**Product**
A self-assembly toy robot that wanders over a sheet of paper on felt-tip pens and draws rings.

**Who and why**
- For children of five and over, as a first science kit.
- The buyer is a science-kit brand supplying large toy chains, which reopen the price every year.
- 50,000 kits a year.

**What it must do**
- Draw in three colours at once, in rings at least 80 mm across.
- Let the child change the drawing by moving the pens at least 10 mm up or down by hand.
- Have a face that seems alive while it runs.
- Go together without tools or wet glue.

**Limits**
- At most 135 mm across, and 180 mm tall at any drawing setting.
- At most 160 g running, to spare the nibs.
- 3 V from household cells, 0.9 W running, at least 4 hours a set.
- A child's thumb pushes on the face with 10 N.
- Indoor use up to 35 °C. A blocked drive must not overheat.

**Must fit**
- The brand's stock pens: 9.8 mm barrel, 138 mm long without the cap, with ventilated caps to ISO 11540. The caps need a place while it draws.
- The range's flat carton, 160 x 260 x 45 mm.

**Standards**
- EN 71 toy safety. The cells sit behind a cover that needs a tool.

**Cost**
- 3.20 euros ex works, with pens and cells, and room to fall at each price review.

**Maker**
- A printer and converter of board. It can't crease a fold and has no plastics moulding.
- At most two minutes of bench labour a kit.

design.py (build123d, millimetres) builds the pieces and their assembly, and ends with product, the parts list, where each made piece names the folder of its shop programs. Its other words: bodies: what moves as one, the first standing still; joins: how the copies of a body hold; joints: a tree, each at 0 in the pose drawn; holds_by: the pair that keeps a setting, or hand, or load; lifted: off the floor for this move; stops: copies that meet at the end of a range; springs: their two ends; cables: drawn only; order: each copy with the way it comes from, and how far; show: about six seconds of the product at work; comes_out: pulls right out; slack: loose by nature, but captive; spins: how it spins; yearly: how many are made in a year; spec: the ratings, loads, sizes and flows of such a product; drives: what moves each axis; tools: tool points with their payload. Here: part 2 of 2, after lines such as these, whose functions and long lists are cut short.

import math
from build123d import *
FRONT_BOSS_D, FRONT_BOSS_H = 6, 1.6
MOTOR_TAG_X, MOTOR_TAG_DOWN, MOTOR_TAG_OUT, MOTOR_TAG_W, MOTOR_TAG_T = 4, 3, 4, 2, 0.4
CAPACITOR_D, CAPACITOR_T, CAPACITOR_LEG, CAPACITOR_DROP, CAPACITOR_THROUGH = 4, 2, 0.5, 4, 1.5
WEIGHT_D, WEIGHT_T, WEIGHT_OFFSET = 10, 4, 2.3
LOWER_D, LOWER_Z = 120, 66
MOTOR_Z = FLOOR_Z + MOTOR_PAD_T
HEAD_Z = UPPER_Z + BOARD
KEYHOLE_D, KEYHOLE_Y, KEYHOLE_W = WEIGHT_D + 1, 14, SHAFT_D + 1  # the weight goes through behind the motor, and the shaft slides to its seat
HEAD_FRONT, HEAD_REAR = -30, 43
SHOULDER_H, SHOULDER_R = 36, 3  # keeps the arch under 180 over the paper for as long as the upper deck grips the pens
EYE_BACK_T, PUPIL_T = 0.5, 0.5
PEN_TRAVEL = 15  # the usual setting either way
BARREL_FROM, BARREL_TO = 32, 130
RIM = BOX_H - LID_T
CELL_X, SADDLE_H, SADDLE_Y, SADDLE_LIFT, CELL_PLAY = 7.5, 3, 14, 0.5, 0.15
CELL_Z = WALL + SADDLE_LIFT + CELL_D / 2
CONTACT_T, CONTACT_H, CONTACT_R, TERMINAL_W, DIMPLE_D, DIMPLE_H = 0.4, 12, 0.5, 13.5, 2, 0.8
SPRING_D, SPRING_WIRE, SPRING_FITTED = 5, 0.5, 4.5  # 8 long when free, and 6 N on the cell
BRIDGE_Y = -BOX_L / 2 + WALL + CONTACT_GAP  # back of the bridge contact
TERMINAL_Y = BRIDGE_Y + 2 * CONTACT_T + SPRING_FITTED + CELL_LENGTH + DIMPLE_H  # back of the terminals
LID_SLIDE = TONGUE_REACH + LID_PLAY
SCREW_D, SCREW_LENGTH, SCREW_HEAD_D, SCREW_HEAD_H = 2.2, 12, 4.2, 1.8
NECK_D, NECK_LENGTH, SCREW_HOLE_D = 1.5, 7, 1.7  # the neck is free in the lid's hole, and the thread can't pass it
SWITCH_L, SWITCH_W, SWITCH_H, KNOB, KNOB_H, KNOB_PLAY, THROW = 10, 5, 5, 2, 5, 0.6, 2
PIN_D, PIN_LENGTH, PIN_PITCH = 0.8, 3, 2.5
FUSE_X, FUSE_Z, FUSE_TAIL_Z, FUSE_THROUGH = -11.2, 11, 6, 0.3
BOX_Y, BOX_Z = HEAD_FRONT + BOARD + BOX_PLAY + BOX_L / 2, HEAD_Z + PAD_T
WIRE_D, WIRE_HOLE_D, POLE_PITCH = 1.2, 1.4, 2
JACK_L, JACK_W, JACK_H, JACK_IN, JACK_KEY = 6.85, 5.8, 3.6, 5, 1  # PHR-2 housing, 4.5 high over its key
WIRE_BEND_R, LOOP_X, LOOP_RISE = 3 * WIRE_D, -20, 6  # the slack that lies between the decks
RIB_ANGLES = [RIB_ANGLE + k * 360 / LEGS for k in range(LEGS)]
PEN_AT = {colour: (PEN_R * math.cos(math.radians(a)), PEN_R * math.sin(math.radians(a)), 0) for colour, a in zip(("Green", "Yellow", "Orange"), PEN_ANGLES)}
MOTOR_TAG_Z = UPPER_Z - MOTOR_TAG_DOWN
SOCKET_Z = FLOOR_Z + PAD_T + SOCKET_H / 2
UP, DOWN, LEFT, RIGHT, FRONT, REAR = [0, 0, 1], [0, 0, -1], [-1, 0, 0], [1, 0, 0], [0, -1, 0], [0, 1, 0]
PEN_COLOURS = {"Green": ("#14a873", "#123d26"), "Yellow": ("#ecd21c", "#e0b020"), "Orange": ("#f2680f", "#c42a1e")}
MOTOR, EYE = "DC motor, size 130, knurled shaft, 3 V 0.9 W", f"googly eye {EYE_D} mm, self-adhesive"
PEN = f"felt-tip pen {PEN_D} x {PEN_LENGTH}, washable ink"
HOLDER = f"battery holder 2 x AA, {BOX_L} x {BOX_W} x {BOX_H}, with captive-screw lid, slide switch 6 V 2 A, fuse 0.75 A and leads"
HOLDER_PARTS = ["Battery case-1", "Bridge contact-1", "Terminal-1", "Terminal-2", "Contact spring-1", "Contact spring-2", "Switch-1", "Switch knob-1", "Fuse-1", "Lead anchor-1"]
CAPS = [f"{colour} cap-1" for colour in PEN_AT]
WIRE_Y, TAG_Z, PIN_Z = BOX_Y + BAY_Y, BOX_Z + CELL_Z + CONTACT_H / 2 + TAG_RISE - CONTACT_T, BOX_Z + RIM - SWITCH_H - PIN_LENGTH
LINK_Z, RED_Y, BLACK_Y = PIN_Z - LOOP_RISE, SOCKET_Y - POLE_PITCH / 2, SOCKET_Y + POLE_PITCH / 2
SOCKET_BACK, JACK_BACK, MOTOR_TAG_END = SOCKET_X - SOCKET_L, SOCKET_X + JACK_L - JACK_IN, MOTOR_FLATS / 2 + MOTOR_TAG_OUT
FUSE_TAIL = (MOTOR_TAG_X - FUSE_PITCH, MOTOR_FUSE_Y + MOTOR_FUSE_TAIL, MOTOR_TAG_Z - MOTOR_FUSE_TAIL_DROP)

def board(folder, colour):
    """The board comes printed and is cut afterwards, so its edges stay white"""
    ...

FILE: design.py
def lead(colour, *corners):
    """A wire along these corners, each rounded to the least bend radius."""
    points = [Vector(corner) for corner in corners]
    ways = [(b - a).normalized() for a, b in zip(points, points[1:])]
    through = [(points[0], ways[0])]
    for corner, before, after in zip(points[1:], ways, ways[1:]):
        tangent = WIRE_BEND_R * math.tan(math.radians(before.get_angle(after)) / 2)
        through += [(corner - before * tangent, before), (corner + after * tangent, after)]
    through.append((points[-1], ways[-1]))
    return {"d": WIRE_D, "finish": f"{colour} plastic", "through": [["frame", list(at), list(way)] for at, way in through]}


def pen_copies(colour, number):
    return [f"{colour} barrel-1", f"{colour} nib-1", f"Reservoir-{number}", f"{colour} plug-1"]


product = {
    "name": "Doodling robot",
    "yearly": 50000,
    "pieces": {
        "Lower deck": board("lower_deck", "#b9a9a0"),
        "Upper deck": board("upper_deck", "#eda23a"),
        "Rib": board("rib", "#e6ac28"),
        "Guard ring": board("guard_ring", "#b9a9a0"),
        "Guard plate": board("guard_plate", "#b9a9a0"),
        "Eye plate": board("eye_plate", "#f0c235"),
        "Head side": board("head_side", "#e9a322"),
        "Head top": board("head_top", "white"),
        "Yoke": board("yoke", "#d9801f"),
        "Weight": {"folder": "weight", "material": "sintered steel", "finish": "blackened steel"},
        "Motor pad": {"folder": "motor_pad", "material": "foam", "finish": "black plastic"},
        "Pad": {"folder": "pad", "material": "foam", "finish": "white plastic"},
        "Socket pad": {"folder": "socket_pad", "material": "foam", "finish": "white plastic"},
        "Eye back": {"bought": EYE, "material": "PVC", "finish": "white plastic", "grams": 0.15},
        "Pupil": {"bought": EYE, "material": "PET", "finish": "black plastic", "grams": 0.05},
        "Eye dome": {"bought": EYE, "material": "PET", "finish": "clear", "grams": 0.1},
        **{f"{colour} {piece}": {"bought": PEN, "material": "PP", "finish": f"{body} plastic", "grams": grams}
           for colour, (body, _) in PEN_COLOURS.items() for piece, grams in (("barrel", 3.4), ("plug", 0.4))},
        **{f"{colour} nib": {"bought": PEN, "material": "felt", "finish": f"{ink} paint", "grams": 0.2} for colour, (_, ink) in PEN_COLOURS.items()},  # bonded polyester fibre
        "Reservoir": {"bought": PEN, "material": "felt", "finish": "white plastic", "grams": 1.6},  # polyester fibre in a film sleeve
        **{f"{colour} cap": {"bought": "ventilated cap ISO 11540, supplied on the felt-tip pen", "material": "PP", "finish": f"{body} plastic", "grams": 0.9} for colour, (body, _) in PEN_COLOURS.items()},
        "Battery case": {"bought": HOLDER, "material": "ABS", "finish": "black plastic", "grams": 8},
        "Battery lid": {"bought": HOLDER, "material": "ABS", "finish": "black plastic", "grams": 3.5},
        "Lid screw": {"bought": HOLDER, "material": "steel", "finish": "zinc steel", "grams": 0.4,
                      "threads": [{"male": True, "d": SCREW_D, "pitch": -0.8, "from": [0, 0, -NECK_LENGTH], "to": [0, 0, -SCREW_LENGTH]}]},
        "Bridge contact": {"bought": HOLDER, "material": "steel", "finish": "nickel", "grams": 1},
        "Terminal": {"bought": HOLDER, "material": "steel", "finish": "nickel", "grams": 0.5},
        "Contact spring": {"bought": HOLDER, "material": "spring steel", "finish": "nickel", "grams": 0.1},
        "Switch": {"bought": HOLDER, "material": "steel", "finish": "nickel", "grams": 0.7},
        "Switch knob": {"bought": HOLDER, "material": "acetal (POM)", "finish": "black plastic", "grams": 0.1},
        "Fuse": {"bought": HOLDER, "finish": "#d9b23a plastic", "grams": 0.2},
        "Lead anchor": {"bought": HOLDER, "material": "PVC", "finish": "black plastic", "grams": 0.2},
        "Motor can": {"bought": MOTOR, "material": "steel", "finish": "zinc steel", "grams": 10},
        "Motor end cap": {"bought": MOTOR, "material": "PA6", "finish": "black plastic", "grams": 1.5},
        "Motor rotor": {"bought": MOTOR, "material": "steel", "finish": "steel", "grams": 5.5},
        "Capacitor": {"bought": "ceramic disc capacitor 100 nF 50 V", "finish": "#c9803a plastic", "grams": 0.1},
        "Motor fuse": {"bought": "resettable PTC fuse RXEF040, radial, 72 V 0.4 A", "finish": "#d9b23a plastic", "grams": 0.2},
        "Lead socket": {"bought": "wire-to-wire connector socket, 2 poles at 2.0 mm, 2 A", "material": "PA6", "finish": "white plastic", "grams": 0.3},
        "Lead plug": {"bought": "wire-to-wire connector plug, 2 poles at 2.0 mm, 2 A", "material": "PA6", "finish": "white plastic", "grams": 0.2},
        "Cell": {"bought": "CELL AA", "grams": 23},
    },
    "bodies": {
        "frame": ["Lower deck-1"],
        "rotor": ["Motor rotor-1", "Weight-1"],
        "knob": ["Switch knob-1"],
        "pupil": ["Pupil-1"],
        **{f"{colour.lower()} pen": pen_copies(colour, k) for k, colour in enumerate(PEN_AT, 1)},
    },
    "joins": [
        *[[f"Rib-{k}", deck, "press"] for k in (1, 2, 3) for deck in ("Lower deck-1", "Upper deck-1")],
        *[[f"Rib-{k}", guard, "press"] for k in (1, 2, 3) for guard in ("Guard ring-1", "Guard plate-1")],
        *[[wall, "Upper deck-1", "press"] for wall in ("Eye plate-1", "Head side-1", "Head side-2", "Yoke-1")],
        *[["Yoke-1", f"Head side-{k}", "press"] for k in (1, 2)],
        *[["Eye plate-1", f"Head top-{k}", "press"] for k in (1, 2)],
        ["Eye back-1", "Eye plate-1", "glue"],  # its own self-adhesive back
        *[[f"Pad-{k}", face, "glue"] for k in (1, 2) for face in ("Upper deck-1", "Battery case-1")],
        *[["Motor pad-1", face, "glue"] for face in ("Lower deck-1", "Motor can-1")],
        ["Motor fuse-1", "Motor end cap-1", "solder"],
        ["Motor fuse-1", "Motor can-1", "glue"],  # a dab of heat-conducting silicone
        ["Capacitor-1", "Motor end cap-1", "solder"],  # in the cap's two brass tags
        ["Motor can-1", "Lower deck-1", "press"],
        ["Motor end cap-1", "Upper deck-1", "press"],
        ["Lead plug-1", "Lead socket-1", "press"],  # the connector's sprung contacts and friction lock
        *[["Socket pad-1", face, "glue"] for face in ("Lower deck-1", "Lead socket-1")],
        ["Weight-1", "Motor rotor-1", "press"],
        *[[cap, "Battery lid-1", "rests"] for cap in CAPS],
    ],
    "joints": [
        {"name": "motor", "type": "hinge", "on": "frame", "moves": "rotor", "at": [0, 0, MOTOR_Z], "axis": UP},
        {"name": "switch", "type": "slide", "on": "frame", "moves": "knob", "at": [THROW / 2, WIRE_Y, BOX_Z + RIM], "axis": LEFT, "range": [0, THROW], "holds_by": ["Switch knob-1", "Switch-1"]},
        {"name": "pupil", "type": "hinge", "on": "frame", "moves": "pupil", "at": [0, HEAD_FRONT - EYE_BACK_T, HEAD_Z + SHOULDER_H], "axis": FRONT, "slack": True},  # it has no pivot, and rolls loose round the dome's rim
        # A pen goes down until its barrel leaves the upper deck and pulls right out either way; the tight holes of both decks hold it
        *[{"name": f"{colour.lower()} pen", "type": "slide", "on": "frame", "moves": f"{colour.lower()} pen", "at": [x, y, LOWER_Z], "axis": UP,
           "range": [HEAD_Z - BARREL_TO, HEAD_Z + 1], "comes_out": True, "lifted": True, "holds_by": [f"{colour} barrel-1", "Lower deck-1"]} for colour, (x, y, _) in PEN_AT.items()],
    ],
    "stops": [{"joint": "switch", "at": at, "between": ["Switch knob-1", "Switch-1"]} for at in (0, THROW)],
    "springs": [{"copy": f"Contact spring-{k}", "from": ["frame", [x, BOX_Y + y, BOX_Z + CELL_Z]], "to": ["frame", [x, BOX_Y + y + way * SPRING_FITTED, BOX_Z + CELL_Z]]}
                for k, x, y, way in ((1, CELL_X, BRIDGE_Y + CONTACT_T, 1), (2, -CELL_X, TERMINAL_Y - CONTACT_T, -1))],
    "drives": [{"joint": "motor", "by": ["Motor can-1", "Motor rotor-1"], "rated": 0.0006, "peak": 0.002, "speed": 36000, "brake": False}],
    "tools": [{"on": f"{colour} nib-1", "at": list(at), "payload_kg": 0} for colour, at in PEN_AT.items()],
    "spins": {"axis": UP, "at": [0, 0, 0]},
    # One rail: 3 V from two AA cells in series, 0.3 A running and 0.8 A at the start, on 26 AWG leads. There is no driver, brake or sensor.
    # Plus terminal, red link, switch (the only stop, 2 A), red lead, connector (2 A), motor fuse, motor with its capacitor, connector, black lead, holder's fuse, minus terminal.
    # The holder's fuse holds 0.75 A and trips by 1.5 A, on a short in the leads.
    # The motor fuse has the can's heat: running at 40 C it holds 0.32 A; a stall draws 0.55 A or more through its 0.7 ohm, and it trips by 0.5 A at 60 C.
    "cables": [
        lead("red", (CELL_X, WIRE_Y, TAG_Z), (CELL_X, WIRE_Y, LINK_Z), (0, WIRE_Y, LINK_Z), (0, WIRE_Y, PIN_Z)),
        lead("red", (-PIN_PITCH, WIRE_Y, PIN_Z), (-PIN_PITCH, WIRE_Y, SOCKET_Z), (LOOP_X, WIRE_Y, SOCKET_Z), (LOOP_X, RED_Y, SOCKET_Z), (SOCKET_BACK, RED_Y, SOCKET_Z)),
        lead("black", (-CELL_X, WIRE_Y, BOX_Z + FUSE_TAIL_Z), (-CELL_X, WIRE_Y, SOCKET_Z + LOOP_RISE), (LOOP_X + POLE_PITCH, WIRE_Y, SOCKET_Z + LOOP_RISE),
             (LOOP_X + POLE_PITCH, BLACK_Y, SOCKET_Z), (SOCKET_BACK, BLACK_Y, SOCKET_Z)),
        lead("red", (JACK_BACK, RED_Y, SOCKET_Z), (MOTOR_TAG_X, RED_Y, SOCKET_Z), (MOTOR_TAG_X, RED_Y, FUSE_TAIL[2]), FUSE_TAIL),
        lead("black", (JACK_BACK, BLACK_Y, SOCKET_Z), (MOTOR_TAG_X, BLACK_Y, SOCKET_Z), (MOTOR_TAG_X, BLACK_Y, SOCKET_Z + LOOP_RISE),
             (-MOTOR_TAG_X, BLACK_Y, MOTOR_TAG_Z - LOOP_RISE), (-MOTOR_TAG_X, BLACK_Y, MOTOR_TAG_Z), (-MOTOR_TAG_X, MOTOR_TAG_END, MOTOR_TAG_Z)),
    ],
    "order": [
        # At the factory: the motor gets its capacitor, fuse, leads, pad and weight
        {"group": "motor", "steps": [
            {"put": ["Motor can-1", "Motor end cap-1", "Motor rotor-1"]},
            {"put": ["Motor fuse-1"], "from": DOWN, "travel": 25},
            {"put": ["Capacitor-1"], "path": [[0, 0, -CAPACITOR_THROUGH - 0.5], [0, 15, 0]]},
            {"put": ["Motor pad-1"], "from": DOWN, "travel": 12},
            {"put": ["Weight-1"], "from": DOWN, "travel": 10}]},  # with the shaft's rear end on an anvil pin
        # By the user. The eye is stuck on while the face lies flat.
        {"group": "face", "steps": [
            {"put": ["Eye plate-1"]},
            {"put": ["Eye back-1", "Pupil-1", "Eye dome-1"], "from": FRONT, "travel": 10},
            *[{"put": [f"Head top-{k}"], "from": FRONT, "travel": 10} for k in (1, 2)]]},
        {"put": ["Lower deck-1"]},
        {"put": ["@motor"], "path": [[0, 0, FRONT_BOSS_H], [0, KEYHOLE_Y - WEIGHT_OFFSET, 0], [0, 0, 15]]},
        {"put": ["Upper deck-1"], "from": UP, "travel": 10},
        *[{"put": [guard], "from": DOWN, "travel": 20} for guard in ("Guard ring-1", "Guard plate-1")],  # held by hand until the first rib takes them
        *[{"put": [f"Rib-{k}"], "from": [math.cos(math.radians(a)), math.sin(math.radians(a)), 0], "travel": 35} for k, a in enumerate(RIB_ANGLES, 1)],
        {"put": ["Head side-1", "Head side-2"], "from": UP, "travel": 15},
        {"put": ["@face"], "from": UP, "travel": 40},
        {"put": ["Pad-1", "Pad-2"], "from": UP, "travel": 40},
        {"put": HOLDER_PARTS, "from": UP, "travel": 60},  # the face and the sides guide it onto its pads
        {"put": ["Socket pad-1"], "path": [[0, 0, 2], [0, 45, 0]]},
        {"put": ["Lead socket-1"], "path": [[0, 0, 2], [0, 45, 0]]},  # on its leads, which come down through the upper deck
        {"put": ["Lead plug-1"], "from": RIGHT, "travel": JACK_L},
        {"put": ["Cell-1", "Cell-2"], "from": UP, "travel": 60},  # each is tilted in against its spring
        {"put": ["Battery lid-1", "Lid screw-1"], "path": [[0, LID_SLIDE, 0], [0, 0, 40]]},  # the screw hangs in the lid, and is then driven home
        {"put": ["Yoke-1"], "from": UP, "travel": 40},
        *[{"put": pen_copies(colour, k), "from": UP, "travel": 100} for k, colour in enumerate(PEN_AT, 1)],
        {"put": CAPS, "from": UP, "travel": 40},
    ],
    "show": [
        {"move": {f"{colour.lower()} pen": PEN_TRAVEL for colour in PEN_AT}, "seconds": 0.7},
        {"move": {f"{colour.lower()} pen": 0 for colour in PEN_AT}, "seconds": 0.7},
        {"move": {"switch": THROW}, "seconds": 0.4},
        *[{"move": {"motor": 1800 * k, "spin": 90 * k, "pupil": sway}, "seconds": 1, "steady": True} for k, sway in enumerate((50, -50, 50, 0), 1)],
        {"move": {"switch": 0}, "seconds": 0.4},
    ],
    "spec": {
        "size": [LOWER_D, LOWER_D, None],
        "grams": 128,
        "volts": 3,
        "watts": 0.9,
        "loads": [{"on": "Eye plate-1", "newtons": 10, "way": REAR, "at": [0, HEAD_FRONT, HEAD_Z + SHOULDER_H]}],  # a thumb that sticks the eye on
    },
}
